We sell toys online, mostly as gifts, and want a pocket-sized toy robot that follows a line drawn with a marker pen. It travels by parcel post, and most returns of such toys are for "broken on arrival" or "does nothing", so it must work straight from the box.

1. It follows a black marker line 4 to 10 mm wide on matt white paper by itself, indoors and out of direct sun. The child adjusts nothing.
2. It runs at 80 mm/s or more on half-used cells.
3. One set of cells lasts at least 100 minutes. Any supermarket must stock them.
4. It has character: a face with eyes that light up, a sound, and arms that a child can pose and that stay put.
5. To suit our carton and postage, it stays within 80 mm wide, 70 mm deep and 105 mm high in any pose, and weighs no more than 70 g with cells.
6. It survives a fall of 0.9 m onto a hard floor, and the cells stay inside.
7. Anything a child can grip withstands a pull of 70 N for 10 s, and the head a push of 50 N from above. Nothing thin and stiff may stick out toward an eye.
8. It meets IEC 62115 for electric toys. The cells can be reached only with a tool, and the fastener that guards them stays with the toy.
9. We expect to sell 200,000 a year. This is a cheap product, and cost decides between designs that meet the rest.
10. The maker is a plastics moulder with bench assembly. Moulds may have two slides at most, and there is no station for programming or adjusting single robots.

# The design

**What the brief comes down to**

1. Three needs shape the robot. No unit may be programmed or trimmed, so the line sensing must be right as soldered. Small cells must start the motors without starving the electronics. Arms, head and trim must bear 70 N, although the toy itself weighs only 0.5 to 0.6 N.

**Staying on the line without adjustment**

2. Two light sensors straddle the line, and the wheel on the side that sees black stops. One sensor following an edge would be cheaper, but it needs a fixed threshold, which shifts with cell voltage and paper shade. Here a dual comparator weighs each sensor against half the light of the other, so both effects largely cancel.

3. The sensors sit 13.8 mm apart. A centred 10 mm line leaves 6.9 − 5 = 1.9 mm from its edge to each sensor's axis. The detectors lie 19 mm ahead of the axle, so the robot sees a bend before its wheels reach it. Black hoods reach up to the board and keep emitter light from going straight into the detectors. The price of not trimming is that emitters and detectors are bought binned, left and right alike within 20%.

**Wheels that steer by stopping**

4. Two driven wheels stand 36 mm apart, with a smooth skid under the tail. One motor would need a steering linkage as well. A second skid under the nose stands 1.5 mm clear and keeps the hoods off the paper.

5. Each wheel has a 6 × 12 mm coreless motor, a 9:18 spur pair and a 1:22 worm, 44:1 in all. A plain spur train would waste less power, but it needs about three stages of 3.5:1 a side. The worm needs three moulded pieces a side and lets the motor stand upright above the gearbox.
 - Speed: π × 18 mm × 4,900 rpm / 44 / 60 = 105 mm/s.
 - Torque at the wheel: 0.045 mN m × 44 × 0.25 = 0.5 mN m running, and 1.4 at stall. On a 9 mm radius that is 0.055 N and 0.16 N.
 - Need: even with a third of the weight on the skid and friction of 0.3, drag is 0.06 N. Running straight, the wheels give 0.11 N together. In a turn one wheel works alone, slightly above its rating but well below stall.

6. The axles are 2 mm hardened steel. A shoe on the gear cover holds each one 3.6 mm from the middle of the tyre. A 100 N blow on a wheel then gives 100 × 3.6 / 0.785 = 460 MPa, which is why the axle is hardened. Pinion and axle gear are acetal and the worm is nylon, so unlike plastics run together.

**Small cells, thirsty motors**

7. Four LR44 cells in series give 6 V and weigh 7.8 g. Two AAA cells would be cheaper to run, but they weigh about 23 g, a third of the limit, and their 3 V, less a diode's drop, falls below the chips' 2 V before they are spent. The robot draws 30 mA on average: 30 mA × 100 min = 50 mAh of the 120 available.

8. Spent LR44s have about 8 Ω each, 32 Ω in all. Two common 10 Ω motors starting together would pull the rail below 1 V, and the chips need 2 V. The motors are therefore wound to 120 Ω, and the rail stays near 2.7 V.

9. The cells lie in the tail as two stacks of two, centred 18 mm behind the axle, which keeps the rear skid on the paper. In a fall they reach 4.2 m/s. Stopped in 0.8 mm, they hit the door with about 85 N. The door is 2.2 mm thick, with a hook that laps 3 mm and a waisted M2 screw in a brass insert. The screw leaves its insert after 3.2 mm and can float 3.8 mm, so it stays in the door.

**Arms and head that a child cannot pull off**

10. Body and head each split into a front and a rear shell. With left and right halves, each shoulder hole would be whole, and the hub's 11.4 mm flange could not enter the 9.6 mm hole. Split front to rear, the shells close round both shoulders and the neck.

11. A greased O-ring, 8 × 1 mm, holds each arm's pose. The gap round it is 0.8 mm, so it is squeezed by a fifth. A plain pinch between mouldings would vary too much. An arm of 2 g, taken at 24 mm, needs 0.5 mN m; the ring's friction is estimated at 5 to 20 mN m.

12. The arm's tenon runs right through the hub and is cemented and heat-staked behind it. A deck across each body shell ties the shoulder seats together.

13. The head's hexagonal spigot cannot turn, so the eye leads are never twisted. The antennas are hard TPU, 2 mm thick, and bend away from an eye. At 70 N they carry 70 / 3.14 = 22 MPa. The microphone boom lies against the face and has a 2.2 mm peg staked behind the visor: 70 / 3.8 = 18 MPa.

**Making it**

- Shells, chassis, gear cover, door, trim, arms and wheels: moulded ABS, with walls mostly 1.2 mm and drafted faces. The worm's mould has two slides, the most of any.
- Eye lens: moulded polystyrene. Ear pods: TPU. Tyres: TPE.
- Cell contacts: stamped, brass for plus and spring steel for minus.
- Axles: cut from wire, knurled and hardened.
- Main board and eye board: etched FR4, 0.8 mm thick, with soldered parts.
- Bought: motors, cells, speaker, switch, optics, plugs, O-rings, worm pins, ten 2 × 8 mm thread-forming screws, the door screw and its insert.
- Leads: 32 AWG. Three keyed plugs of two, three and four pins cannot be swapped. The eye leads pass an 8 mm hole in the deck and a 6 mm bore in the neck.

**Putting it together**

1. Build the axles with wheels, tyres and gears. Press the pinions on the motors and cement the motors in the gear cover.
2. Fit the door insert, contacts, worm pins, axles, worms and main board in the chassis. Screw on the cover and plug in the cell and motor leads.
3. Cement lens and eye board in the visor, and the visor in the front head shell. Add boom and ear pods, and cement the head shut.
4. Join hubs, O-rings, arms and hands.
5. Cement strip, belly plate and speaker in the front body shell. Lay in head and arms, and screw on the rear shell.
6. Plug in the body's leads and screw the chassis to the body from below.
7. Push in the cells a stack at a time, hook in the door and screw it shut.

A parent opens only the door. Ten screws open the body and gearbox for repair; the head is cemented.

**Check against the brief**

1. Line following: missed with many black markers, for dye-based inks hardly absorb the emitters' 940 nm and look like white paper to the detectors. The robot needs emitters and detectors for visible light, which the model still lacks. With inks that hold carbon black: to be tested on 4 and 10 mm lines, down to the sharpest bend the buyer names. The emitters are not pulsed, so direct sun can blind it.
2. Speed: met on the straight by calculation, 105 mm/s. In a bend of 58 mm radius the inner wheel stops and starts while the outer one runs on, and the robot's middle averages 105 × 58 / (58 + 18) = 80 mm/s, with nothing to spare: to be timed. Missed in tighter bends, down to about half of 105 mm/s where one wheel stays stopped. Before release the buyer must say how sharply a line may bend; to keep 80 mm/s below 58 mm, the robot needs faster motors, which the model still lacks.
3. Run time: to be tested. By calculation it uses 50 of 120 mAh, but button cells give less than their rating at 30 mA; below 50 it needs larger cells. Common cells: met, for supermarkets sell LR44s.
4. Eyes, sound, posable arms: met, by lit rings, a tune at switching on and turning shoulders. That the arms stay put: to be tested.
5. Size: met, about 70 × 60 × 95 mm of the 80 × 70 × 105 allowed, and a turning arm does not add to it. Mass: estimated at 50 to 60 g, to be weighed.
6. Fall: to be tested. So is the post: the cells travel fitted, and the carton must keep the switch off.
7. Pull and push: to be tested. The tenon's root is the place to watch when a hand is pulled sideways, for I count on the cemented face round it to share the load. Alone it would carry 70 × 21 / 31 = 47 MPa, above ABS's yield of about 40, so before release the bond's share must be worked out or the tenon thickened. Flexible antennas: met, for their free 13 mm of TPU, at a modulus near 150 MPa, buckles at π² × 150 × 0.785 / (4 × 13²) = 1.7 N.
8. IEC 62115: to be tested. Tool-only access, captive screw and polarity marks are provided.
9. Cost: not costed. Moulds, parts and bench work must be priced at 200,000 a year.
10. Slides, programming and adjustment: met, with two slides at most, a masked melody chip and nothing to trim.

One weak spot remains. The worm locks the wheels and there is no slip clutch, so a child who presses the robot down and pushes it along can strip an axle gear. That stays open: each drive needs a slip clutch, not yet drawn, that lets go before the teeth do.

design.py (build123d, millimetres) builds the pieces and their assembly, and ends with product, the parts list, where each made piece names the folder of its shop programs. Its other words: bodies: what moves as one, the first standing still; joins: how the copies of a body hold; joints: a tree, each at 0 in the pose drawn; holds_by: the pair that keeps a setting, or hand, or load; stops: copies that meet at the end of a range; couples: gears, screws, belts and cables; rolls: how it runs on the floor; cables: drawn only; order: each copy with the way it comes from, and how far; show: about six seconds of the product at work; along: threaded on before the wire is fixed; yearly: how many are made in a year; spec: the ratings, loads, sizes and flows of such a product; turn: leaves its place by turning; drives: what moves each axis. Part 1 of 3:

FILE: design.py
"""Line-following toy robot. Its front is -y and its left hand +x; the origin lies on the paper under the neck."""

import math
from functools import cache

from build123d import *


FRONT, REAR = -1, 1
SIDES = (1, -1)  # left, right
UP = (Align.CENTER, Align.CENTER, Align.MIN)
DOWN = (Align.CENTER, Align.CENTER, Align.MAX)
FAR, PAST = 40, 2  # a length that reaches through any shell; how far a half's form runs past the seam

# Moulding
WALL, RIB, THIN, SHOW_RIB = 1.2, 1.1, 1.0, 0.9  # the last behind a face that shows
DRAFT, SEAT_DRAFT, SHUT_DRAFT = 1, 0.6, 3
FIT, SLIP = 0.05, 0.1  # a side: round a bought pin or can; between two mouldings
BOND = 0.02  # cement under a flange
SHAFT_PRESS = 0.02  # on the diameter, under a knurl whose crests bite a further 0.06 and are drawn plain
RUN = 0.2  # on the diameter
LEAD_IN = 0.3
SCAR = 0.5  # room left for a gate's scar
FLANGE = 0.9  # how far an insert laps behind its window

# Thread-forming screws 2 x 8
SCREW_D, SCREW_L, SCREW_HEAD_D, SCREW_HEAD_H = 2, 8, 3.8, 1.6
PILOT_D, CLEAR_D, BOSS_D, WELL_D, TUBE_D = 1.6, 2.4, 4, 4.2, 6.4

# Skirt. A row: height, half width, where the side ends (y), where the end face begins (x, y), depth, fullness of the corner
HEM_Z, SHELF_Z = 6.6, 35.3
SKIRT_ROWS = {
    FRONT: [(HEM_Z, 27.7, 13.5, 17.0, 23.1, 23.9, 0.85), (9.6, 27.9, 15.3, 19.0, 23.7, 24.6, 0.75), (12.6, 27.9, 18.3, 21.9, 23.3, 24.7, 0.55),
            (15.6, 27.5, 20.0, 23.2, 22.3, 23.9, 0.4), (19, 26.8, 19.8, 23.2, 21.2, 22.8, 0.4), (23, 25.7, 18.7, 22.6, 19.9, 21.4, 0.4),
            (27, 24.6, 17.5, 22.0, 18.7, 20.0, 0.4), (30.5, 23.6, 16.4, 21.4, 17.6, 18.8, 0.4), (33, 22.9, 15.6, 21.0, 16.8, 17.9, 0.4)],
    REAR: [(HEM_Z, 27.7, 9.0, 25.5, 15.2, 35.1, 1), (9.6, 27.9, 11.0, 25.8, 17.2, 35.1, 1), (12.6, 27.9, 13.5, 26.0, 19.0, 35.1, 1),
           (15.6, 27.5, 14.5, 25.7, 19.5, 34.4, 1), (19, 26.8, 14.5, 25.0, 19.2, 33.2, 1), (23, 25.7, 14.0, 24.0, 18.3, 31.5, 1),
           (27, 24.6, 13.2, 22.9, 17.2, 29.6, 1), (30.5, 23.6, 12.5, 22.0, 16.3, 28.0, 1), (33, 22.9, 12.0, 21.3, 15.6, 26.9, 1)]}
SKIRT_LEAN = 0.28  # inward for each millimetre of height
SHELF_EDGE = [(34.2, 0.35), (34.8, 0.65), (35.15, 1.1), (SHELF_Z, 1.7)]  # height, step in from the last row
ARCH_ROWS = [(10.6, 27.2), (13, 29), (15, 29.8), (18, 28.8), (30, 23.4)]  # wheel arch: height, half width
ARCH_HALF, ARCH_ROOT, ARCH_FLANK = 8.8, 3, {FRONT: 1.7, REAR: 0.6}
GROOVE_Z, GROOVE_H, GROOVE_DEPTH, GROOVE_FROM = 15.8, 2.6, 0.5, 11.2

# Torso
TORSO_HALF, TORSO_TOP, EDGE_R = 17.3, 57, 1.1
CHEST_ROWS = [(20, 21.2), (30, 21.1), (40, 21.0), (50, 20.7), (53.2, 20.4), (54.8, 19.4), (56.1, 16.8), (TORSO_TOP, 12.4)]  # height, depth
BACK_ROW = (5.5, 15.8, 8.4, 16, 1)  # as a row of the skirt
STRIP_Z, STRIP_L, STRIP_H = 46.2, 24.6, 6.6
DISH_DEPTH, DISH_FLOOR, DISH_RIM = 2.7, 3.3, 7.3  # the last two from the strip's middle line
SHIELD = [(8.8, 37), (9.5, 34.5), (7.3, 30), (3.8, 25.7), (0, 24.5)]  # half outline of the belly plate: x, z
DOT_D, DOT_PITCH, DOT_RISE, DOT_TOP = 1.5, 2.4, 2.8, 35
DOT_ROWS = [(-1, 1), (-2, -1, 0, 1, 2), (-1, 0, 1), (0,)]
COLLAR_R, COLLAR_TOP = 11.8, 58.9
BODY_SCREWS = [(10.2, 52.5, 7), (16.5, 28, 9)]  # x, z, how far the rear shell's tube reaches past the seam
BODY_TUBE_D, REGISTER = 6.2, 1  # the front shell's bosses enter the tubes so far
DECK_Z, DECK_HOLE_R = 40.5, 4  # a deck ties the shoulder seats together against an arm that is spread; the eyes' leads pass its hole
REST_X, REST_Y, REST_H = 23, 10, 5  # ribs of the rear shell that bear on the chassis behind the wheels when a hand presses

# Head, about its centre
HEAD_Z, HEAD_R, HEAD_RISE = 76.2, 18.4, 17.1
NECK_R, NECK_TAPER = 9.3, 3
SPIGOT_R, SPIGOT_BORE_R, NECK_FLANGE_R, NECK_FLANGE_T, NECK_FLOOR_T = 6.4, 3, 8, 2.5, 2.3  # hexagonal spigot and its flange
VISOR = [(0, 13.4), (12.8, 8.9), (13.7, 1.5), (12.1, -8.0), (0, -9.6)]  # half outline: x, z
VISOR_CORNER_R, VISOR_PROUD, BEZEL_W = 2, 0.3, 1.0
FACE_Y, VISOR_LAP = 5.7, 0.6  # the visor's rim behind the window
EYE_X, EYE_Z, EYE_R, EYE_RING_W, EYE_GAP = 6.5, 4.5, 3.9, 1.1, 0.9
EAR_FLAT_X, EAR_DISC_R, POD_X = 16.1, 7, 16.5
POD_SIZE, POD_Z, POD_EDGE_R = (4.2, 6.2, 11.6), -0.2, 1.3
STEM_W, STEM_H, STEM_LAP = 2.2, 6, 1.3
EAR_WALL, CHEEK_WALL = 1.6, 2.5  # at the seam, where a pull on an antenna goes down to the neck
ANTENNA_X, ANTENNA_D, ANTENNA_TOP = 18, 2, 95
BOOM_Z, BOOM_T, BOOM_ROOT_H, BOOM_TIP_H, BOOM_TONGUE = -2.6, 1.6, 2.9, 4.3, 2
BOOM_R, BOOM_TIP_X, BOOM_KNEE_X = 20.1, 0.5, 16.7  # its outer face round the visor
BOOM_SIDE = [(17.2, -10), (18.3, -3.1)]  # its outer face from behind the knee to the pod: x, y
BOOM_PEG_X, BOOM_PEG_D, BOOM_SEAT_Y, BOOM_HEAD_D, BOOM_HEAD_H = 3.5, 2.2, -16.1, 3.6, 0.8  # a peg through the visor, heat-staked behind it
HEAD_PIN_X, HEAD_PIN_Z, HEAD_PIN_D, HEAD_PIN_L, HEAD_SOCKET_L = 7, -12, 1.4, 2, 8
HEAD_BOSS_D = {FRONT: 3.4, REAR: 2.2}
TONGUE_TURNS, TONGUE_L = (-40, 0, 40), 1.4  # tongues under the crown's seam, in degrees from the top
EYE_BOARD, EYE_BOARD_Y, EYE_POST_PITCH, EYE_POST_D, EYE_STUD_D = (19, 9.4), -8.6, 5.4, 2.8, 1.5
EYE_LEADS = [(3.2, -2.9), (-3.2, -2.9)]  # plus, minus on the eye board

# Arms
SHOULDER_Z, ELBOW_X, HUB_R, HUB_FACE_X = 46.9, 24.5, 6.75, 21.6
PEG_D, PEG_FLANGE_D, PEG_FLANGE_T, PAD_X = 9.4, 11.4, 1.3, 15.1
ORING_BORE, ORING_CORD, ORING_GROOVE_W = 8, 1, 1.3  # greased O-ring 8 x 1, squeezed by a fifth to hold the pose
ORING_X, HUB_END_X = (TORSO_HALF + PAD_X) / 2, PAD_X - RUN / 2 - PEG_FLANGE_T
TENON_ROOT_D, TENON_TIP_D, TENON_T = 7.6, 4.8, 3.6  # the arm's tenon runs right through the hub
TENON_HEAD_D, TENON_HEAD_H = 6.6, 1  # and is heat-staked behind it
ELBOW_R, STUB_R, BUTTON_R, BUTTON_PROUD = 4.7, 4.4, 2.8, 0.35
ARM_SPLAY, FOREARM_L, WRIST_R = 17, 19.5, 4
ARM_RINGS, RING_W = (8.3, 11.6), 0.5
ARM_BORE_R, ELBOW_BORE_R, HAND_SPIGOT_L = 2.8, 1.6, 3
HAND_R, HAND_L, HAND_EDGE_R, CUFF_R, CUFF_H = 4.1, 4, 0.9, 4.3, 0.8
ARM_POSE = {1: 19, -1: -31}

# Chassis
FLOOR_Z = 6.1
FLOOR_TOP = FLOOR_Z + WALL
FLOOR_GAP = 0.15
SUMP_Z, SUMP_TOP = 2.7, 3.9
BOX_HALF, BOX_FRONT, BOX_REAR, BOX_TOP, BOX_WALL = 13.1, -7.1, 11.6, 16.8, 1.4  # gearbox
PILLAR_X, PILLAR_W, PILLAR_TOP = 3.55, 4.4, 11.5  # inner journal
SHOE_X, SHOE_W, GUSSET_H = 14.4, 4.4, 3  # the gear cover's shoe, which carries the axle close to the wheel
COVER_SCREWS = [(0, -4.6), (0, 6)]
COVER_REGISTER, COVER_PILOT_L = 0.8, 7.8
CHASSIS_SCREWS = {FRONT: (19.5, -17.3), REAR: (7, 28.2)}
CHASSIS_BOSS_TOP, POCKET_L = 16.5, {FRONT: 1.4, REAR: 1.5}
HOOD_X, HOOD_Y, HOOD_PITCH, HOOD_D, HOOD_Z, HOOD_BORE = 6.9, -17.3, 4.5, 5.4, 3.7, 3.5
SKID_R = 2.6
SKIDS = [(-18.8, 1.5), (29.4, 0)]  # y, height of the tip
BOARD_POSTS, BOARD_POST_D = [(12.4, -14.2), (-12.4, -14.2)], 2.2

# Cell bay for four IEC LR44 cells in series, as two stacks that both lie with plus to the front
CELL_D, CELL_H, CELL_CAP_D, CELL_CAP_H = 11.6, 5.4, 9, 0.4
CELL_X, CELL_Z, TROUGH_D = 6.5, FLOOR_Z + 5.85, 11.9
CONTACT_T, CONTACT_W, CONTACT_BEND_R, PLATE_DROP = 0.15, 4, 0.9, 2.5
WING_HALF, WING_H, BARB, BARB_BITE = 3.4, 3, 0.25, 0.05  # over the barbs; they bite 0.15 and are drawn less
TAB_W, TAB_L, TAB_HOLE_D = 1.8, 3, 0.8
LIP_FROM, BACK_HALF = 2.5, 1.5  # a contact's head stands between two lips before its wings and a post behind its middle
DIMPLE_D, DIMPLE_H, CHANNEL = 1.6, 0.45, 0.35  # the plus contact lies in a channel, and only its dimple stands out
LEAF_GAP, LEAF_TRAVEL = 1.3, 1.3  # behind a stack of the longest cells; pressed back so far, for IEC lets a stack be 0.8 shorter
LEAF_TIP_L, LEAF_TIP_ANGLE = 2.4, 40  # the ramp that leads the cells in; with the leaf free, its tip still lies behind their end
RELIEF_DEPTH, RELIEF_WALL = 0.85, 0.9  # the ramp sinks into the rear wall, and the floor of this relief backs it when the cells are pushed on
BAY_FRONT, BAY_ROOF = BOX_REAR + CHANNEL, 17.9
CELLS_FROM = BOX_REAR + CONTACT_T + DIMPLE_H
BAY_REAR = CELLS_FROM + 2 * CELL_H + LEAF_GAP
BAY_Y, BAY_HALF, BAY_TOP = CELLS_FROM + CELL_H, CELL_X + TROUGH_D / 2, BAY_ROOF + WALL
NOTCH_FROM, NOTCH_TO, NOTCH_W = 10.8, 15.2, 7.6  # lets a nail past the cells' widest point
MARK_X, MARK_PITCH, MARK_L, MARK_W, MARK_DEPTH = 3.7, 4.6, 3, 0.7, 0.25  # plus and minus in each trough, as IEC 62115 asks
DOOR_T, DOOR_SCREW_X, DOOR_BOSS_D = 2.2, -18.2, 5.8
DOOR_WAIST_D, DOOR_WAIST_L = 1.4, 5  # the screw floats 3.8 in the door, and is out of its insert after 3.2
INSERT_D, INSERT_L, INSERT_TOP = 3, 3, 12.7  # brass heat-set insert M2 x 3
HOOK_W, HOOK_T, HOOK_LAP, DOOR_TILT = 6.6, 1.6, 3, 25

# Wheels
AXLE_Y, AXLE_Z = -0.6, 9
TYRE_R, TYRE_X, TYRE_W, RIM_R = 9, 18, 5.2, 7.7
TREADS, TREAD_W, TREAD_DEPTH = 36, 0.5, 0.2
SPOKES = 4
RIDGE_H, RIDGE_W, TYRE_STRETCH = 0.35, 1.4, 0.4  # the tyre is stretched on over a ridge of the rim
AXLE_D, AXLE_FROM, AXLE_L, HUB_D = 2, 2.8, 16.5, 4
END_PLAY, WHEEL_ROOM = 0.15, 0.7

# Gearing 9 : 18, then 1 : 22
MODULE = 0.4
PRESSURE_ANGLE, TOOTH_THINNING, THREAD_THINNING = 20, 0.04, 0.02  # the play of the journals adds 0.1 of backlash
PINION_TEETH, SPUR_TEETH, GEAR_TEETH, PINION_SHIFT = 9, 18, 22, 0.3
RATIO = SPUR_TEETH // PINION_TEETH * GEAR_TEETH
GEAR_X, GEAR_W = 7.3, 3
WORM_D, WORM_TURNS, LEAD = 4.4, 4, math.pi * MODULE
WORM_Y = AXLE_Y + (MODULE * GEAR_TEETH + WORM_D) / 2
PIN_Y = WORM_Y - RUN / 2  # the pins' seats are set in by the play that the teeth push open
MOTOR_Y = WORM_Y - MODULE * ((PINION_TEETH + SPUR_TEETH) / 2 + PINION_SHIFT)
SPUR_Z, SPUR_W, PINION_Z, PINION_W = 14.5, 1.7, 14.3, 3
PIN_D, PIN_L, FOOTSTEP_TOP = 1.5, 14, 6  # dowel pin ISO 2338
MOTOR_D, MOTOR_L, SHAFT_D, SHAFT_L, CUP_H, CUP_GRIP = 6, 12, 0.8, 3.8, 6.5, 2.5  # coreless motor, size 612
MOTOR_Z, WEB_PITCH, WEB_T = BOX_TOP + WALL, 3, 1.4

# Electrics
BOARD_T, BOARD_Z, BOARD_REAR, BOARD_WING_X, BOARD_WING_REAR, BOARD_HALF = 0.8, 9.2, -7.5, 14.6, -10.2, 22.8
BOARD_NOSE = [(10, -22.1), (19.5, -21), (BOARD_HALF, -19.2)]
BOARD_TOP = BOARD_Z + BOARD_T
OPTIC_D, OPTIC_RIM_D, OPTIC_RIM_H, OPTIC_L, LEG_PITCH, LEG_W, LEG_HOLE_D = 2.9, 3.2, 0.7, 4.5, 2.54, 0.5, 0.9  # Vishay's T-1 package
OPTIC_STAND_OFF = 0.7  # from the board, set by the soldering jig, which also keeps them upright
SWITCH_Y, SWITCH_SIZE, KNOB_W, KNOB_L, KNOB_TRAVEL, KNOB_ROOM = -9.4, (8.6, 3.6, 3.5), 1.5, 3, 2, 0.5  # slide switch SS12D00G3
SOCKET_PITCH, SOCKET_END, SOCKET_W, SOCKET_H, SOCKET_OFFSET, SOCKET_PIN_W, SOCKET_HOLE_D = 1.25, 1.5, 3.2, 4.2, 0.45, 0.3, 0.5  # PicoBlade 53047
PLUG_H, MATED_H = 3.95, 5.7  # PicoBlade 51021
SOCKETS = {"Cell": ((17.6, -12.9), 2), "Body": ((-17.4, -12.9), 3), "Motor": ((0, -12.7), 4)}  # place, pins: no plug fits another's socket
SPEAKER_D, SPEAKER_T, SPEAKER_Z, SPEAKER_Y = 15, 3.4, 30.4, -15.2
WIRE_D = 0.6


def slope(angle):
    return math.tan(math.radians(angle))


def both_sides(*points):
    return [(side * x, *rest) for x, *rest in points for side in SIDES]


def slab(z0, z1, draft=SEAT_DRAFT):
    """All between two heights, thinning away from the seam by the draft; a negative draft thickens it."""
    reach = min(FAR, 0.4 * (z1 - z0) / slope(abs(draft)))
    drop = reach * slope(draft)
    with BuildPart() as layer:
        with BuildSketch(Plane.YZ):
            Polygon((0, z0), (reach, z0 + drop), (reach, z1 - drop), (0, z1), (-reach, z1 - drop), (-reach, z0 + drop), align=None)
        extrude(amount=FAR, both=True)
    return layer.part


def post(d, length, draft=SEAT_DRAFT):
    """A boss or core pin up from z = 0, d across at its foot and growing by the draft."""
    return Solid.make_cone(d / 2, d / 2 + length * slope(draft), length)


def block(x0, x1, y0, y1, z0, z1, draft=SEAT_DRAFT):
    """A box of these sides at z0, which lean in by the draft toward z1; a negative draft leans them out."""
    grow = abs(z1 - z0) * slope(-draft) * (draft < 0)
    start, end = (z1, z0) if draft < 0 else (z0, z1)
    with BuildPart() as box:
        with BuildSketch(Plane.XY.offset(start)):
            with Locations(((x0 + x1) / 2, (y0 + y1) / 2)):
                Rectangle(abs(x1 - x0) + 2 * grow, y1 - y0 + 2 * grow)
        extrude(amount=end - start, taper=abs(draft))
    return box.part


def seam(way, y=0):
    """The plane at y whose normal points into the front or the rear half."""
    return Plane((0, y, 0), x_dir=(1, 0, 0), z_dir=(0, way, 0))


def rib(way, x0, x1, z0, z1, y=0):
    """A rib of these sides at y, which thickens by the draft on its way to the front or rear wall."""
    low, high = sorted((-way * z0, -way * z1))
    return seam(way, y) * block(x0, x1, low, high, 0, FAR / 2, -DRAFT)


def face_prism(outline, y=FACE_Y, draft=0):
    """An outline in x and z, drawn forward from y ahead of the seam."""
    with BuildPart() as prism:
        with BuildSketch(Plane.XZ.offset(y)):
            add(outline)
        extrude(amount=FAR / 2, taper=draft)
    return prism.part


# ---- Forms of the body

def plan(way, half, side_y, end_x, end_y, depth, fullness, inset=0, past=PAST):
    """Half of the body from above: straight sides, corner facets and a bowed end, moved in by inset."""
    lean, end_slope = slope(DRAFT), 2 * (depth - end_y) / end_x
    side_x, across = half - side_y * lean - inset, math.hypot(1, end_slope)
    ease = min(0.45 * inset, 0.4 * (half - side_y * lean - end_x))
    end_x, end_y = end_x - inset + ease, end_y - inset * across + (inset - ease) * end_slope
    side_y, depth = side_y - (inset - ease) / (across + end_slope), depth - inset
    start, side, end = Vector(side_x + (side_y + past) * lean, -way * past), Vector(side_x, way * side_y), Vector(end_x, way * end_y)
    corner, chord = Vector(side_x, way * (end_y - (side_x - end_x) * end_slope)), (side + end) / 2
    pull = chord + (corner - chord) * fullness
    start2, side2, pull2, end2 = (Vector(-p.X, p.Y) for p in (start, side, pull, end))
    return Face(Wire([Edge.make_line(start, side), Edge.make_bezier(side, pull, end), Edge.make_bezier(end, (0, way * (2 * depth - end_y)), end2),
                      Edge.make_bezier(end2, pull2, side2), Edge.make_line(side2, start2), Edge.make_line(start2, start)]))


def even(rows, step):
    """Rows at even steps of their first two sizes, on curves that pass through the given ones and never overshoot them."""
    spans = [math.dist(a[:2], b[:2]) for a, b in zip(rows, rows[1:])]
    rates = [[(v - u) / h for u, v in zip(a, b)] for a, b, h in zip(rows, rows[1:], spans)]
    slopes = [rates[0], *([2 * p * q / (p + q) if p * q > 0 else 0 for p, q in zip(a, b)] for a, b in zip(rates, rates[1:])), rates[-1]]
    out, count = [], round(sum(spans) / step)
    for i in range(count + 1):
        s, k = i * sum(spans) / count, 0
        while k < len(spans) - 1 and s > spans[k]:
            s, k = s - spans[k], k + 1
        t, h = s / spans[k], spans[k]
        out.append([(1 + 2 * t) * (1 - t) ** 2 * a + t * (1 - t) ** 2 * h * p + t * t * (3 - 2 * t) * b + t * t * (t - 1) * h * q
                    for a, b, p, q in zip(rows[k], rows[k + 1], slopes[k], slopes[k + 1])])
    return out


@cache
def skirt(way, inset=0):
    """The flared skirt; moved in, it is a room that runs on below the hem. Hem and shelf lean by the draft."""
    rows = [(z, inset * math.hypot(1, SKIRT_LEAN), *row) for z, *row in SKIRT_ROWS[way]]
    (_, step, *hem), (last_z, _, *last) = rows[0], rows[-1]
    if inset:
        rows = [(HEM_Z - 2, step + 0.2, *hem), *rows, (SHELF_Z - inset, step + SKIRT_LEAN * (SHELF_Z - inset - last_z), *last)]
    else:
        rows += [(z, step, *last) for z, step in SHELF_EDGE]
    with BuildPart() as flare:
        loft([Pos(Z=z) * Rot(X=way * SEAT_DRAFT * (HEM_Z + SHELF_Z - 2 * z) / (SHELF_Z - HEM_Z)) * plan(way, *row, step, PAST + inset)
              for z, step, *row in even(rows, 2 if inset else 1)])
    return flare.part


def wheel_arches(way, inset=0):
    with BuildPart() as arches:
        for z, half in even(ARCH_ROWS, 1.5):
            x, y = half - inset * 1.15, ARCH_HALF - inset * 0.3
            points = [(x + slope(DRAFT), -way), (x - y * slope(DRAFT), way * y), (x - ARCH_ROOT, way * (y + ARCH_ROOT * ARCH_FLANK[way]))]
            with BuildSketch(Plane.XY.offset(z)):
                Polygon(*(points + [(-u, v) for u, v in points[::-1]])[::way], align=None)
        loft()
    return arches.part


def dish(x, z, inset):
    """How far the chest is sunk round the strip."""
    away = math.hypot(max(abs(x) - (STRIP_L - STRIP_H) / 2, 0), z - STRIP_Z) - 0.42 * inset
    t = min(max((DISH_RIM - away) / (DISH_RIM - DISH_FLOOR), 0), 1)
    return DISH_DEPTH * t * t * (3 - 2 * t)


@cache
def chest(inset=0):
    """The front of the torso: half ellipses that dome over at the top, with the dish sunk into them."""
    profile, count = Edge.make_spline([Vector(depth, z) for z, depth in CHEST_ROWS]), 32
    turns, sections = [math.radians(a) for a in range(-6, 187, 6)], []
    for k in range(count + 1):
        at, along = profile @ (k / count), profile % (k / count)
        depth, z = at.X - inset * along.Y, at.Y + inset * along.X
        half = TORSO_HALF - max(inset, EDGE_R * max(1 - (TORSO_TOP - at.Y) / (2 * EDGE_R), 0) ** 4)
        points = []
        for turn in turns:
            x = half * math.cos(turn)
            y = -depth * math.sin(turn) + dish(x, z, inset) * min(max(2 * math.sin(turn), 0), 1) ** 2
            points.append(Vector(x, y, z + y * slope(DRAFT)))
        sections.append(Face(Wire([Edge.make_spline(points, parameters=turns), Edge.make_line(points[-1], points[0])])))
    with BuildPart() as front:
        loft(sections)
    return front.part


def back(inset=0):
    with BuildPart() as rear:
        extrude(Pos(Z=SHELF_Z - 3 * WALL) * plan(REAR, TORSO_HALF, *BACK_ROW, inset, WALL), FAR, dir=(0, 0, 1))
        split(bisect_by=Plane((0, 0, TORSO_TOP - inset), z_dir=(0, slope(DRAFT), 1)), keep=Keep.BOTTOM)
        if not inset:
            fillet([e for e in rear.edges() if e.bounding_box().min.Z > SHELF_Z and e.bounding_box().max.Y > 0], EDGE_R)
    return rear.part


def collar(inset=0):
    foot = TORSO_TOP - THIN - inset
    with BuildPart() as ring:
        with Locations((0, 0, foot)):
            Cylinder(COLLAR_R - inset, COLLAR_TOP + FIT - foot, align=UP)
        if not inset:
            fillet(ring.edges().sort_by(Axis.Z)[-1], EDGE_R * 0.7)
        add(slab(0, COLLAR_TOP - inset), mode=Mode.INTERSECT)
    return ring.part


@cache
def body(way, inset=0):
    """The solid form of the front or the rear half of the body; moved in by the wall, its room."""
    with BuildPart() as form:
        add(skirt(way, inset))
        add(wheel_arches(way, inset))
        add(chest(inset) if way == FRONT else back(inset))
        add(collar(inset))
    return form.part


def strip_outline(grow=0):
    with BuildSketch() as outline:
        with Locations((0, STRIP_Z)):
            SlotOverall(STRIP_L + 2 * grow, STRIP_H + 2 * grow)
    return outline.sketch


def shield_outline(grow=0):
    top, shoulder, flank, foot, tip = SHIELD
    with BuildSketch() as outline:
        with BuildLine():
            Polyline((-shoulder[0], shoulder[1]), (-top[0], top[1]), top, shoulder)
            for side in SIDES:
                ThreePointArc(*[(side * x, z) for x, z in (shoulder, flank, foot)])
            ThreePointArc(foot, tip, (-foot[0], foot[1]))
        make_face()
        fillet(outline.vertices().sort_by(Axis.Y)[-4:], 1)
        fillet(outline.vertices().sort_by(Axis.Y)[:2], 3)
        if grow:
            offset(amount=grow)
    return outline.sketch


def dots():
    return [(k * DOT_PITCH, DOT_TOP - row * DOT_RISE) for row, places in enumerate(DOT_ROWS) for k in places]


def chassis_boss_z(way):
    """The front bosses clamp the main board; the rear ones bear on the chassis."""
    return BOARD_TOP if way == FRONT else BOARD_Z


def body_holes():
    """The holes that the seam halves: for the shoulders' pegs and the neck's spigot."""
    with BuildPart() as holes:
        with Locations(*both_sides(((TORSO_HALF + PAD_X) / 2, 0, SHOULDER_Z))):
            Cylinder((PEG_D + RUN) / 2, TORSO_HALF - PAD_X + 2 * THIN, rotation=(0, 90, 0))
        with BuildSketch(Plane.XY.offset(TORSO_TOP)):
            RegularPolygon(SPIGOT_R + SLIP, 6)
        extrude(amount=COLLAR_TOP + THIN - TORSO_TOP)
    return holes.part


def boss_pockets(way, grow=0):
    """Cored from below into the webs between the chassis bosses and the wall."""
    x, y = CHASSIS_SCREWS[way]
    near, far = sorted((y + way * (BOSS_D / 2 - grow), y + way * (BOSS_D / 2 + POCKET_L[way] + grow)))
    half = BOSS_D / 2 - THIN + grow
    return [block(side * x - half, side * x + half, near, far, HEM_Z - THIN, CHASSIS_BOSS_TOP - WALL + grow) for side in SIDES]


def screw_axes(way, behind=0):
    """Where the rear shell's tubes end, or so far behind that, with z toward the front or the rear."""
    return [Location((x, behind - reach, z), (-90 * way, 0, 0)) for x, z, reach in both_sides(*BODY_SCREWS)]


@cache
def body_shell(way):
    """What the two shells share: the wall, the shoulder seats and their deck, the screw bosses and the neck's hole."""
    x, y = CHASSIS_SCREWS[way]
    foot, top, ceiling = chassis_boss_z(way), CHASSIS_BOSS_TOP, TORSO_TOP - THIN
    high_x, high_z, reach = BODY_SCREWS[0]
    tie, tie_z, tie_y = (SHOW_RIB / 2, high_z + BOSS_D / 3, -reach - RUN) if way == FRONT else (BOSS_D / 3, high_z, 0)
    with BuildPart() as boss:
        add(post(BOSS_D if way == FRONT else BODY_TUBE_D, FAR / 2 if way == FRONT else FAR))
        if way == FRONT:  # cored right down to the wall
            add(post(PILOT_D, FAR / 2, -SEAT_DRAFT), mode=Mode.SUBTRACT)
    with BuildPart() as deck:
        add(slab(DECK_Z - SHOW_RIB / 2, DECK_Z + SHOW_RIB / 2, -SEAT_DRAFT))
        Cylinder(DECK_HOLE_R, TORSO_TOP, align=UP, mode=Mode.SUBTRACT)
    with BuildPart() as room:
        add(body(way, WALL))
        add(deck.part, mode=Mode.SUBTRACT)
        for side in SIDES:
            add(rib(way, side * PAD_X, side * FAR, DECK_Z, ceiling), mode=Mode.SUBTRACT)
            add(rib(way, side * (x - BOSS_D / 2), side * (x + BOSS_D / 2), foot + 2 * FIT, top - 2 * FIT, y), mode=Mode.SUBTRACT)
            add(rib(way, side * (high_x - tie), side * (high_x + tie), tie_z, ceiling, tie_y), mode=Mode.SUBTRACT)
            if way == REAR:
                add(rib(way, side * (REST_X - SHOW_RIB / 2), side * (REST_X + SHOW_RIB / 2), FLOOR_TOP + RUN, FLOOR_TOP + REST_H, REST_Y), mode=Mode.SUBTRACT)
        with Locations(*both_sides((x, y, foot))):
            Cylinder(BOSS_D / 2 - FIT, top - foot, align=UP, mode=Mode.SUBTRACT)
        with Locations(*screw_axes(way)):
            add(boss.part, mode=Mode.SUBTRACT)
    with BuildPart() as shell:
        add(body(way))
        split(bisect_by=seam(way))
        add(room.part, mode=Mode.SUBTRACT)
        add([body_holes(), *boss_pockets(way)], mode=Mode.SUBTRACT)
        with Locations(*both_sides((x, y, foot))):
            add(post(PILOT_D, top - foot, -SEAT_DRAFT), mode=Mode.SUBTRACT)
    return shell.part


def make_front_shell():
    with BuildPart() as shell:
        add(body_shell(FRONT))
        add([face_prism(strip_outline()), face_prism(shield_outline())], mode=Mode.SUBTRACT)
        with Locations(*screw_axes(REAR)):
            Cone(BOSS_D / 2, BOSS_D / 2 - FIT, REGISTER, align=UP)
            add(post(PILOT_D, REGISTER), mode=Mode.SUBTRACT)
    return shell.part


def make_rear_shell():
    low, high = GROOVE_Z - GROOVE_H / 2, GROOVE_Z + GROOVE_H / 2
    with BuildPart() as groove:
        add(slab(low, high, -DRAFT))
        split(bisect_by=seam(REAR, GROOVE_FROM))
        add(skirt(REAR, GROOVE_DEPTH), mode=Mode.SUBTRACT)
    with BuildPart() as backing:
        add(skirt(REAR, WALL * 0.7))
        add(slab(low - THIN, high + THIN, -DRAFT), mode=Mode.INTERSECT)
        split(bisect_by=seam(REAR, GROOVE_FROM - THIN))
        add(skirt(REAR, WALL + GROOVE_DEPTH * 0.7), mode=Mode.SUBTRACT)
    with BuildPart() as shell:
        add(body_shell(REAR))
        add(backing.part)
        add([groove.part, *boss_pockets(REAR)], mode=Mode.SUBTRACT)
        for place in screw_axes(REAR):
            with Locations(place):
                add(post(BODY_TUBE_D, -place.position.Y))
                Cone(BOSS_D / 2 + 2 * FIT, BOSS_D / 2 + FIT, REGISTER, align=UP, mode=Mode.SUBTRACT)
                Cylinder(CLEAR_D / 2, REGISTER + WALL, align=UP, mode=Mode.SUBTRACT)
                with Locations((0, 0, REGISTER + WALL)):
                    add(post(WELL_D, FAR), mode=Mode.SUBTRACT)
    return shell.part


def chest_insert(outline, flange):
    """A black plate that fills a window of the chest from inside, flush, with a flange behind the wall."""
    with BuildPart() as lap:
        add(chest(WALL + BOND))
        add(face_prism(flange, FACE_Y + 2, DRAFT), mode=Mode.INTERSECT)
    with BuildPart() as plate:
        add(chest())
        add(face_prism(outline, FACE_Y + 3), mode=Mode.INTERSECT)
        add(lap.part)
        add(chest(WALL + THIN), mode=Mode.SUBTRACT)
    return plate.part


def make_chest_strip():
    with BuildPart() as strip:
        add(chest_insert(strip_outline(-SLIP), strip_outline(FLANGE)))
    return strip.part


def make_belly_plate():
    seat_r = SPEAKER_D / 2 + SLIP
    with BuildSketch() as flange:
        add(shield_outline(FLANGE))
        with Locations((0, SPEAKER_Z)):
            Circle(seat_r + RIB + 2 * LEAD_IN)
    with BuildPart() as seat:  # the ring that holds the speaker
        with Locations(Location((0, SPEAKER_Y + SPEAKER_T / 2, SPEAKER_Z), (90, 0, 0))):
            add(post(2 * (seat_r + RIB), FAR / 4, DRAFT))
            add(post(2 * (seat_r - THIN / 2), FAR / 4, -DRAFT), mode=Mode.SUBTRACT)
        add(chest(WALL + THIN / 2), mode=Mode.INTERSECT)
        with Locations(Location((0, SPEAKER_Y, SPEAKER_Z), (-90, 0, 0))):
            add(post(2 * seat_r, SPEAKER_T, DRAFT), mode=Mode.SUBTRACT)
    with BuildPart() as plate:
        add(chest_insert(shield_outline(-SLIP), flange.sketch))
        add(seat.part)
        with BuildSketch(Plane.XZ):
            with Locations(*dots()):
                Circle(DOT_D / 2)
        extrude(amount=FAR, mode=Mode.SUBTRACT)
    return plate.part


# ---- Head

@cache
def skull(inset=0):
    with BuildPart() as ball:
        with BuildSketch(Plane.XZ):
            Ellipse(HEAD_R - inset, HEAD_RISE - inset)
            split(bisect_by=Plane.YZ)
        revolve(axis=Axis.Z)
    return ball.part


def visor_outline(grow=0):
    brow, temple, cheek, jaw, chin = VISOR
    with BuildSketch() as outline:
        with BuildLine():
            ThreePointArc(temple, brow, (-temple[0], temple[1]))
            ThreePointArc(jaw, chin, (-jaw[0], jaw[1]))
            for side in SIDES:
                ThreePointArc(*[(side * x, z) for x, z in (temple, cheek, jaw)])
        make_face()
        fillet(outline.vertices(), VISOR_CORNER_R)
        if grow:
            offset(amount=grow)
    return outline.sketch


def eye_rings(grow=0):
    with BuildSketch() as rings:
        with Locations(*both_sides((EYE_X, EYE_Z))):
            Circle(EYE_R + grow)
            Circle(EYE_R - EYE_RING_W - grow, mode=Mode.SUBTRACT)
            for turn in (0, 90):
                Rectangle(2 * EYE_R + 1, EYE_GAP - 2 * grow, rotation=turn, mode=Mode.SUBTRACT)
    return rings.sketch


@cache
def head(inset=0):
    """The solid form of head and neck; moved in by the wall, its room."""
    foot = COLLAR_TOP - HEAD_Z
    with BuildPart() as neck:
        with Locations((0, 0, foot)):
            add(post(2 * (NECK_R - inset), NECK_R / 2 + inset, -NECK_TAPER))
        add(slab(foot + inset, FAR), mode=Mode.INTERSECT)
    with BuildPart() as form:
        add(skull(inset))
        add(Rot(Y=90) * slab(inset - EAR_FLAT_X, EAR_FLAT_X - inset, DRAFT), mode=Mode.INTERSECT)
        add(neck.part)
    return form.part


def stem_outline(grow=0):
    with BuildSketch() as outline:
        with Locations((0, POD_Z)):
            SlotOverall(STEM_H + 2 * grow, STEM_W + 2 * grow, rotation=90)
    return outline.sketch


def ear_holes():
    with BuildPart() as holes:
        extrude(Plane.YZ * stem_outline(SLIP), HEAD_R, both=True)
    return holes.part


@cache
def head_shell(way):
    """What the two head shells share: wall, ear discs, the keyed spigot with its flange, and the pins' bosses."""
    under = COLLAR_TOP - HEAD_Z - WALL - SLIP
    with BuildPart() as flange:
        Cylinder(NECK_FLANGE_R, 2 * FAR)
        add(slab(under - NECK_FLANGE_T, under), mode=Mode.INTERSECT)
    with BuildPart() as cheeks:
        for y in (-PAST, HEAD_R):
            with BuildSketch(Plane.XZ.offset(-way * y)):
                Ellipse(HEAD_R - CHEEK_WALL - y * slope(DRAFT), HEAD_RISE - CHEEK_WALL - y * slope(DRAFT))
        bore = loft(mode=Mode.PRIVATE)
        Box(FAR, FAR, HEAD_RISE, align=DOWN)
        add(bore, mode=Mode.SUBTRACT)
    with BuildPart() as room:
        add(head(WALL))
        add(Rot(Y=90) * slab(EAR_WALL - EAR_FLAT_X, EAR_FLAT_X - EAR_WALL, DRAFT), mode=Mode.INTERSECT)
        add(cheeks.part, mode=Mode.SUBTRACT)
        add(slab(-FAR, COLLAR_TOP + NECK_FLOOR_T - HEAD_Z, -SEAT_DRAFT), mode=Mode.SUBTRACT)
        with Locations(*[Location((x, 0, z), (-90 * way, 0, 0)) for x, z in both_sides((HEAD_PIN_X, HEAD_PIN_Z))]):
            add(post(HEAD_BOSS_D[way], HEAD_R, DRAFT), mode=Mode.SUBTRACT)
    with BuildPart() as shell:
        add(head())
        with BuildSketch(Plane.XZ):
            Polygon((EAR_FLAT_X - THIN, 0), (POD_X, 0), (POD_X - EAR_DISC_R * slope(DRAFT), EAR_DISC_R - 0.6), (EAR_FLAT_X - THIN / 2, EAR_DISC_R), (EAR_FLAT_X - THIN, EAR_DISC_R), align=None)
            mirror(about=Plane.YZ)
        revolve(axis=Axis.X)
        with BuildSketch(Plane.XY.offset(under - WALL / 2)):
            RegularPolygon(SPIGOT_R, 6)
        extrude(amount=2 * WALL)
        add(flange.part)
        add(room.part, mode=Mode.SUBTRACT)
        Cylinder(SPIGOT_BORE_R, FAR, align=DOWN, mode=Mode.SUBTRACT)
        add(ear_holes(), mode=Mode.SUBTRACT)
        split(bisect_by=seam(way))
    return shell.part


def make_front_head_shell():
    with BuildPart() as bezel:
        add(skull(-VISOR_PROUD))
        add(face_prism(visor_outline(BEZEL_W)), mode=Mode.INTERSECT)
        add(skull(WALL / 2), mode=Mode.SUBTRACT)
    with BuildPart() as shell:
        add(head_shell(FRONT))
        add(bezel.part)
        add(face_prism(visor_outline(), FACE_Y - 1), mode=Mode.SUBTRACT)
        with Locations(*[Location((x, 0, z), (90, 0, 0)) for x, z in both_sides((HEAD_PIN_X, HEAD_PIN_Z))]):
            add(post(HEAD_PIN_D + 2 * SLIP, HEAD_SOCKET_L, -SEAT_DRAFT), mode=Mode.SUBTRACT)
    return shell.part


def make_rear_head_shell():
    def crown(inset, y):
        with BuildSketch(Plane.XZ.offset(-y)) as outline:
            Ellipse(HEAD_R - inset, HEAD_RISE - inset)
        return outline.sketch

    outer, reach = WALL + 3 * FIT, HEAD_R / 2
    with BuildPart() as tongues:
        add(skull(WALL / 2))
        split(bisect_by=seam(REAR))
        loft([crown(outer, 0), crown(outer + FIT, -TONGUE_L)])
        loft([crown(outer + FIT + RIB, -TONGUE_L), crown(outer + FIT + RIB + (reach + TONGUE_L) * slope(DRAFT), reach)], mode=Mode.SUBTRACT)
        add(Part() + [Rot(Y=turn) * rib(REAR, -RIB / 2, RIB / 2, HEAD_R / 2, FAR, -TONGUE_L) for turn in TONGUE_TURNS], mode=Mode.INTERSECT)
    with BuildPart() as shell:
        add(head_shell(REAR))
        add(tongues.part)
        with Locations(*[Location((x, 0, z), (90, 0, 0)) for x, z in both_sides((HEAD_PIN_X, HEAD_PIN_Z))]):
            add(post(HEAD_PIN_D, HEAD_PIN_L, -DRAFT))
        chamfer(shell.edges().group_by(Axis.Y)[0], LEAD_IN)
    return shell.part


def skull_patch(inset, outline, y=FACE_Y, draft=0):
    with BuildPart() as patch:
        add(skull(inset))
        add(face_prism(outline, y, draft), mode=Mode.INTERSECT)
    return patch.part


def make_visor():
    peg = Location((BOOM_PEG_X, BOOM_SEAT_Y, BOOM_Z), (90, 0, 0))
    with BuildPart() as room:
        add(skull_patch(WALL - VISOR_PROUD, visor_outline(-RIB), FACE_Y - 1, DRAFT))
        with Locations(peg):  # the seat of the boom's staked head
            add(post(BOOM_HEAD_D + 2 * LEAD_IN, HEAD_R, DRAFT), mode=Mode.SUBTRACT)
    with BuildPart() as visor:
        add(skull_patch(-VISOR_PROUD, visor_outline(-FIT), FACE_Y + 1, DRAFT))
        add(skull_patch(WALL + BOND, visor_outline(VISOR_LAP), FACE_Y, DRAFT))
        add(room.part, mode=Mode.SUBTRACT)
        add(face_prism(eye_rings()), mode=Mode.SUBTRACT)  # the windows through which the eyes shine
        with Locations(peg):
            Cylinder(BOOM_PEG_D / 2 + SLIP, HEAD_R, align=UP, mode=Mode.SUBTRACT)
    return visor.part


def make_eye_lens():
    """Light guide behind the visor: its ribs fill the eye windows, and two posts carry the eye board."""
    behind = WALL - VISOR_PROUD + BOND
    with BuildSketch() as outline:
        with Locations((0, EYE_Z)):
            SlotCenterToCenter(2 * EYE_X, 2 * EYE_R + WALL)
    places = [Location((0, EYE_BOARD_Y, EYE_Z + side * EYE_POST_PITCH / 2), (90, 0, 0)) for side in SIDES]
    with BuildPart() as room:
        add(skull(behind + THIN))
        with Locations(*places):
            add(post(EYE_POST_D, HEAD_R), mode=Mode.SUBTRACT)
    with BuildPart() as lens:
        add(skull_patch(behind, outline.sketch))
        add(skull_patch(-VISOR_PROUD, eye_rings(-SLIP), FACE_Y + 1))
        add(room.part, mode=Mode.SUBTRACT)
        with Locations(*places):
            Cylinder(EYE_STUD_D / 2, 2 * BOARD_T, align=DOWN)
        chamfer(lens.edges().filter_by(GeomType.CIRCLE).group_by(Axis.Y)[-1], LEAD_IN)
    return lens.part


def make_boom(staked=True):
    """It lies on the visor and the cheek with no room for a nail behind it, cemented along its length. Its root ends in the pod."""
    on = lambda r, x: (x, -math.sqrt(r * r - x * x))
    inner_r, ear_x, (root_x, root_y) = BOOM_R - BOOM_T, POD_X + FIT, BOOM_SIDE[-1]
    end_y, stalk = root_y + BOOM_TONGUE - FIT, BOOM_SEAT_Y + inner_r + BOOM_T / 4
    with BuildPart() as boom:
        with BuildSketch():
            with BuildLine():
                RadiusArc(on(BOOM_R, 0), on(BOOM_R, BOOM_KNEE_X), -BOOM_R)
                Polyline(on(BOOM_R, BOOM_KNEE_X), *BOOM_SIDE, (root_x, end_y), (ear_x, end_y), (ear_x, -EAR_DISC_R), on(inner_r, EAR_FLAT_X))
                RadiusArc(on(inner_r, EAR_FLAT_X), on(inner_r, 0), inner_r)
                Line(on(inner_r, 0), on(BOOM_R, 0))
            make_face()
        extrude(amount=BOOM_TIP_H, both=True)
        with BuildSketch(Plane.XZ) as side:
            half = [(BOOM_TIP_X, BOOM_TIP_H / 2), (EAR_FLAT_X, BOOM_ROOT_H / 2), (FAR, BOOM_ROOT_H / 2)]
            Polygon(*[(x, -z) for x, z in half], *half[::-1], align=None)
            fillet(side.vertices().group_by(Axis.X)[0], WALL)
        extrude(amount=FAR, mode=Mode.INTERSECT)
        add(Pos(Z=-BOOM_Z) * skull_patch(-VISOR_PROUD - BOND, visor_outline(BEZEL_W + SLIP)), mode=Mode.SUBTRACT)
        with Locations(Location((BOOM_PEG_X, BOOM_SEAT_Y, 0), (-90, 0, 0))):
            Cylinder(BOOM_PEG_D / 2, stalk, align=DOWN)
            if staked:
                Cylinder(BOOM_HEAD_D / 2, BOOM_HEAD_H, align=UP)
            else:
                Cylinder(BOOM_PEG_D / 2, BOOM_HEAD_H * (BOOM_HEAD_D / BOOM_PEG_D) ** 2, align=UP)
        chamfer(boom.edges().filter_by_position(Axis.X, 0, BOOM_PEG_X + BOOM_HEAD_D).sort_by(Axis.Y)[-1], LEAD_IN)
    return boom.part


def ear_pod(socket):
    """The left pod with its antenna, in a hard TPU that bends and springs back; its stem and flange are trapped in the head's seam."""
    inside = EAR_FLAT_X - EAR_WALL - 3 * FIT
    with BuildPart() as pod:
        with Locations((POD_X + POD_SIZE[0] / 2, 0, POD_Z)):
            Box(*POD_SIZE)
        fillet(pod.edges().filter_by(Axis.X) + pod.faces().sort_by(Axis.X)[-1].edges(), POD_EDGE_R)
        tip = ANTENNA_TOP - HEAD_Z - ANTENNA_D / 2
        with BuildSketch(Plane.XZ):
            with BuildLine():
                Polyline((ANTENNA_X, tip + ANTENNA_D / 2), (ANTENNA_X, 0), (ANTENNA_X + ANTENNA_D / 2 + 2 * FIT, 0), (ANTENNA_X + ANTENNA_D / 2, tip))
                RadiusArc((ANTENNA_X + ANTENNA_D / 2, tip), (ANTENNA_X, tip + ANTENNA_D / 2), -ANTENNA_D / 2)
            make_face()
        revolve(axis=Axis((ANTENNA_X, 0, 0), (0, 0, 1)))
        extrude(Plane.YZ.offset(inside) * stem_outline(), POD_X - inside)
        extrude(Plane.YZ.offset(inside) * stem_outline(STEM_LAP), -WALL)
        if socket:
            x, y = BOOM_SIDE[-1]
            with Locations((x + SLIP, y + BOOM_TONGUE + SCAR, BOOM_Z)):
                Box(BOOM_T + THIN, BOOM_TONGUE + SCAR + THIN, BOOM_ROOT_H + 2 * SLIP, align=(Align.MAX, Align.MAX, Align.CENTER), mode=Mode.SUBTRACT)
    return pod.part


def make_left_ear_pod():
    return ear_pod(socket=True)


def make_right_ear_pod():
    return ear_pod(socket=False)


# ---- Arms, about the elbow, with x along the shoulder axis

SHOULDER = Plane.YZ.offset(HUB_FACE_X - ELBOW_X)  # where the arm meets the hub
TENON_L = HUB_FACE_X - HUB_END_X


def tenon(grow=0, past=0):
    """A cone with two flats, down from z = 0; it runs on straight past the hub's end."""
    with BuildPart() as cone:
        Cone(TENON_TIP_D / 2 + grow, TENON_ROOT_D / 2 + grow, TENON_L, align=DOWN)
        if past:
            with Locations((0, 0, -TENON_L)):
                Cylinder(TENON_TIP_D / 2 + grow, past, align=DOWN)
        add(block(-TENON_T / 2 - grow, TENON_T / 2 + grow, -HUB_R, HUB_R, 0, -TENON_L - past), mode=Mode.INTERSECT)
    return cone.part


def make_shoulder_hub():
    base, face, inner, cone = TORSO_HALF + RUN / 2 - ELBOW_X, HUB_FACE_X - ELBOW_X, PAD_X - RUN / 2 - ELBOW_X, slope(2 * DRAFT)
    peg_r, flange_r, end, head_r = PEG_D / 2, PEG_FLANGE_D / 2, HUB_END_X - ELBOW_X, TENON_HEAD_D / 2
    groove = [(ORING_X - ELBOW_X + side * ORING_GROOVE_W / 2, r) for side, r in ((-1, peg_r), (-1, ORING_BORE / 2), (1, ORING_BORE / 2), (1, peg_r))]
    with BuildPart() as hub:
        with BuildSketch() as section:
            with BuildLine():
                rim = (base + THIN, HUB_R)
                Polyline((face, STUB_R), (face, 0), (end, 0), (end, head_r), (end + (flange_r - head_r) * cone, flange_r), (inner - FIT, flange_r), (inner, peg_r), *groove,
                         (base, peg_r), (base + (HUB_R - peg_r) * cone, HUB_R), rim)
                TangentArc(rim, (face, STUB_R), tangent=(1, -0.1))
            make_face()
            fillet(section.vertices().filter_by_position(Axis.Y, ORING_BORE / 2 - FIT, ORING_BORE / 2 + FIT), LEAD_IN)
        revolve(axis=Axis.X)
        add(SHOULDER * tenon(FIT), mode=Mode.SUBTRACT)
    return hub.part


def arm_radius(along):
    return ELBOW_R + (WRIST_R - ELBOW_R) * along / FOREARM_L


FOREARM = Rot(Y=-ARM_SPLAY)  # its -z runs from the elbow to the hand


def make_arm(staked=True):
    """With the forearm along -z. Its tenon is cemented in the hub as well as staked."""
    shoulder = Plane(FOREARM.inverse() * SHOULDER.location)
    rings = [(arm_radius(at + step) - cut, -at - step) for at in ARM_RINGS for step, cut in ((-RING_W / 2, 0), (0, RING_W / 2), (RING_W / 2, 0))]
    melt = math.pi * TENON_HEAD_D ** 2 / 4 * TENON_HEAD_H / tenon().faces().sort_by(Axis.Z)[0].area
    with BuildPart() as bore:
        with Locations((0, 0, -FOREARM_L)):
            Cylinder(ARM_BORE_R, HAND_SPIGOT_L, align=UP)
            with Locations((0, 0, HAND_SPIGOT_L)):
                add(post(2 * ARM_BORE_R, ARM_RINGS[1] - HAND_SPIGOT_L, -SEAT_DRAFT))
        neck = bore.faces().sort_by(Axis.Z)[-1]
        with Locations(neck.center()):
            Cone(neck.edge().radius, ELBOW_BORE_R, ELBOW_BORE_R - neck.center().Z, align=UP)
        fillet(bore.edges().sort_by(Axis.Z)[-1], ELBOW_BORE_R - LEAD_IN)
    with BuildPart() as arm:
        with BuildSketch(Plane.XZ):
            with BuildLine():
                Polyline((ELBOW_R, 0), *rings, (WRIST_R, -FOREARM_L), (0, -FOREARM_L), (0, ELBOW_R))
                RadiusArc((0, ELBOW_R), (ELBOW_R, 0), ELBOW_R)
            make_face()
        revolve(axis=Axis.Z)
        with BuildSketch(Plane.XY.offset(-ARM_RINGS[0])):  # the band is parted on its inner side
            with Locations((-arm_radius(sum(ARM_RINGS) / 2), 0)):
                Rectangle(LEAD_IN, LEAD_IN, rotation=45)
        extrude(amount=ARM_RINGS[0] - ARM_RINGS[1], mode=Mode.SUBTRACT)
        with Locations(*[Location((0, side * (ELBOW_R + BUTTON_PROUD - BUTTON_R), LEAD_IN), (0, 90, 0)) for side in SIDES]):
            Sphere(BUTTON_R)
        with Locations(shoulder):
            Cylinder(STUB_R, ELBOW_X - HUB_FACE_X, align=UP)
            Cylinder(FAR / 4, HUB_R, align=DOWN, mode=Mode.SUBTRACT)
            add(tenon(past=0 if staked else melt))
        if staked:
            with Locations(shoulder.offset(-TENON_L)):
                Cylinder(TENON_HEAD_D / 2, TENON_HEAD_H, align=DOWN)
        add(bore.part, mode=Mode.SUBTRACT)
    return arm.part


def make_hand():
    """About the wrist."""
    with BuildPart() as hand:
        with Locations(Rot(X=180)):
            add(post(2 * HAND_R, HAND_L, -DRAFT))
        fillet(hand.edges().sort_by(Axis.Z)[0], HAND_EDGE_R)
        Cylinder(CUFF_R, CUFF_H, align=DOWN)
        Cylinder(ARM_BORE_R - SLIP, HAND_SPIGOT_L - LEAD_IN, align=UP)
        chamfer(hand.edges().sort_by(Axis.Z)[-1], LEAD_IN)
        with Locations((0, 0, WALL - HAND_L + RING_W / 2)):
            add(post(2 * (ARM_BORE_R - WALL), FAR), mode=Mode.SUBTRACT)
        with BuildSketch(Plane.XY.offset(-HAND_L)):
            SlotOverall(HAND_R * 1.3, RING_W)
            SlotOverall(HAND_R * 0.7, RING_W, rotation=90)
        extrude(amount=RING_W / 2, mode=Mode.SUBTRACT)
    return hand.part


# ---- Chassis

def bay(grow=0):
    """The room of the cells, open below; grown by the wall, its outside."""
    half, foot, roof = BAY_HALF + grow, FLOOR_Z + grow - THIN, BAY_ROOF + grow
    with BuildPart() as trough:
        with BuildSketch(Plane.XZ) as section:
            splay = (roof - foot) * slope(SEAT_DRAFT)
            Polygon((-half - splay, foot), (half + splay, foot), (half, roof), (-half, roof), align=None)
            fillet(section.vertices().group_by(Axis.Y)[-1], TROUGH_D / 2 - RUN + grow)
        extrude(amount=-FAR)
        add(block(-FAR, FAR, BAY_FRONT - grow, BAY_REAR + grow, roof + THIN / 2, foot - THIN, -SEAT_DRAFT), mode=Mode.INTERSECT)
    return trough.part


def nail_notches():
    """Through the floor and the bay's side walls; the door's hook goes into the left one."""
    return [block(side * NOTCH_FROM, side * NOTCH_TO, BAY_Y - NOTCH_W / 2, BAY_Y + NOTCH_W / 2, FLOOR_Z, BAY_ROOF, SHUT_DRAFT) for side in SIDES]

def contact_seat():
    """On the bay's roof, about the back of a contact, whose face looks to +y. Post and lips are staggered, so that they hold it without play."""
    end = WING_HALF - BARB_BITE
    with BuildPart() as seat:
        with BuildSketch():
            Rectangle(2 * BACK_HALF, THIN, align=(Align.CENTER, Align.MAX))
            for side in SIDES:
                corners = [(end, -THIN), (end + THIN, -THIN), (end + THIN, WALL), (LIP_FROM, WALL), (LIP_FROM, CONTACT_T + BOND), (end, CONTACT_T + BOND)]
                Polygon(*[(side * x, y) for x, y in corners][::side], align=None)
        extrude(amount=WING_H, taper=SEAT_DRAFT)
        chamfer(seat.edges().group_by(Axis.Z)[-1].filter_by(Axis.X).filter_by_position(Axis.Y, -FIT, WALL / 2), LEAD_IN)
        add(block(-end - THIN, end + THIN, -THIN, WALL, 0, -WING_H, -SEAT_DRAFT))
    return seat.part


def ramp_relief(grow=0):
    """Under a minus contact's seat and open below, the room for its ramp; grown, the wall behind it, sloped to let the rear shell's boss past."""
    half = CONTACT_W / 2 + 3 * FIT + grow
    with BuildPart() as relief:
        add(block(-half, half, -RELIEF_DEPTH - grow, THIN / 2, CELL_Z + grow - BAY_TOP, FLOOR_Z - BAY_TOP, -SEAT_DRAFT))
        chamfer(relief.edges().group_by(Axis.Z)[-1].sort_by(Axis.Y)[0], RELIEF_DEPTH + grow / 2)
    return relief.part


def seat_places(way):
    """The plus contacts' in the front wall, or the minus contacts' in the rear wall."""
    return [Location((side * CELL_X, BOX_REAR if way == FRONT else BAY_REAR, BAY_TOP), (0, 0, 90 + 90 * way)) for side in SIDES]


def optic_places():
    """The emitters, then the detectors ahead of them; they straddle the line."""
    return [both_sides((HOOD_X, HOOD_Y + way * HOOD_PITCH / 2)) for way in (REAR, FRONT)]
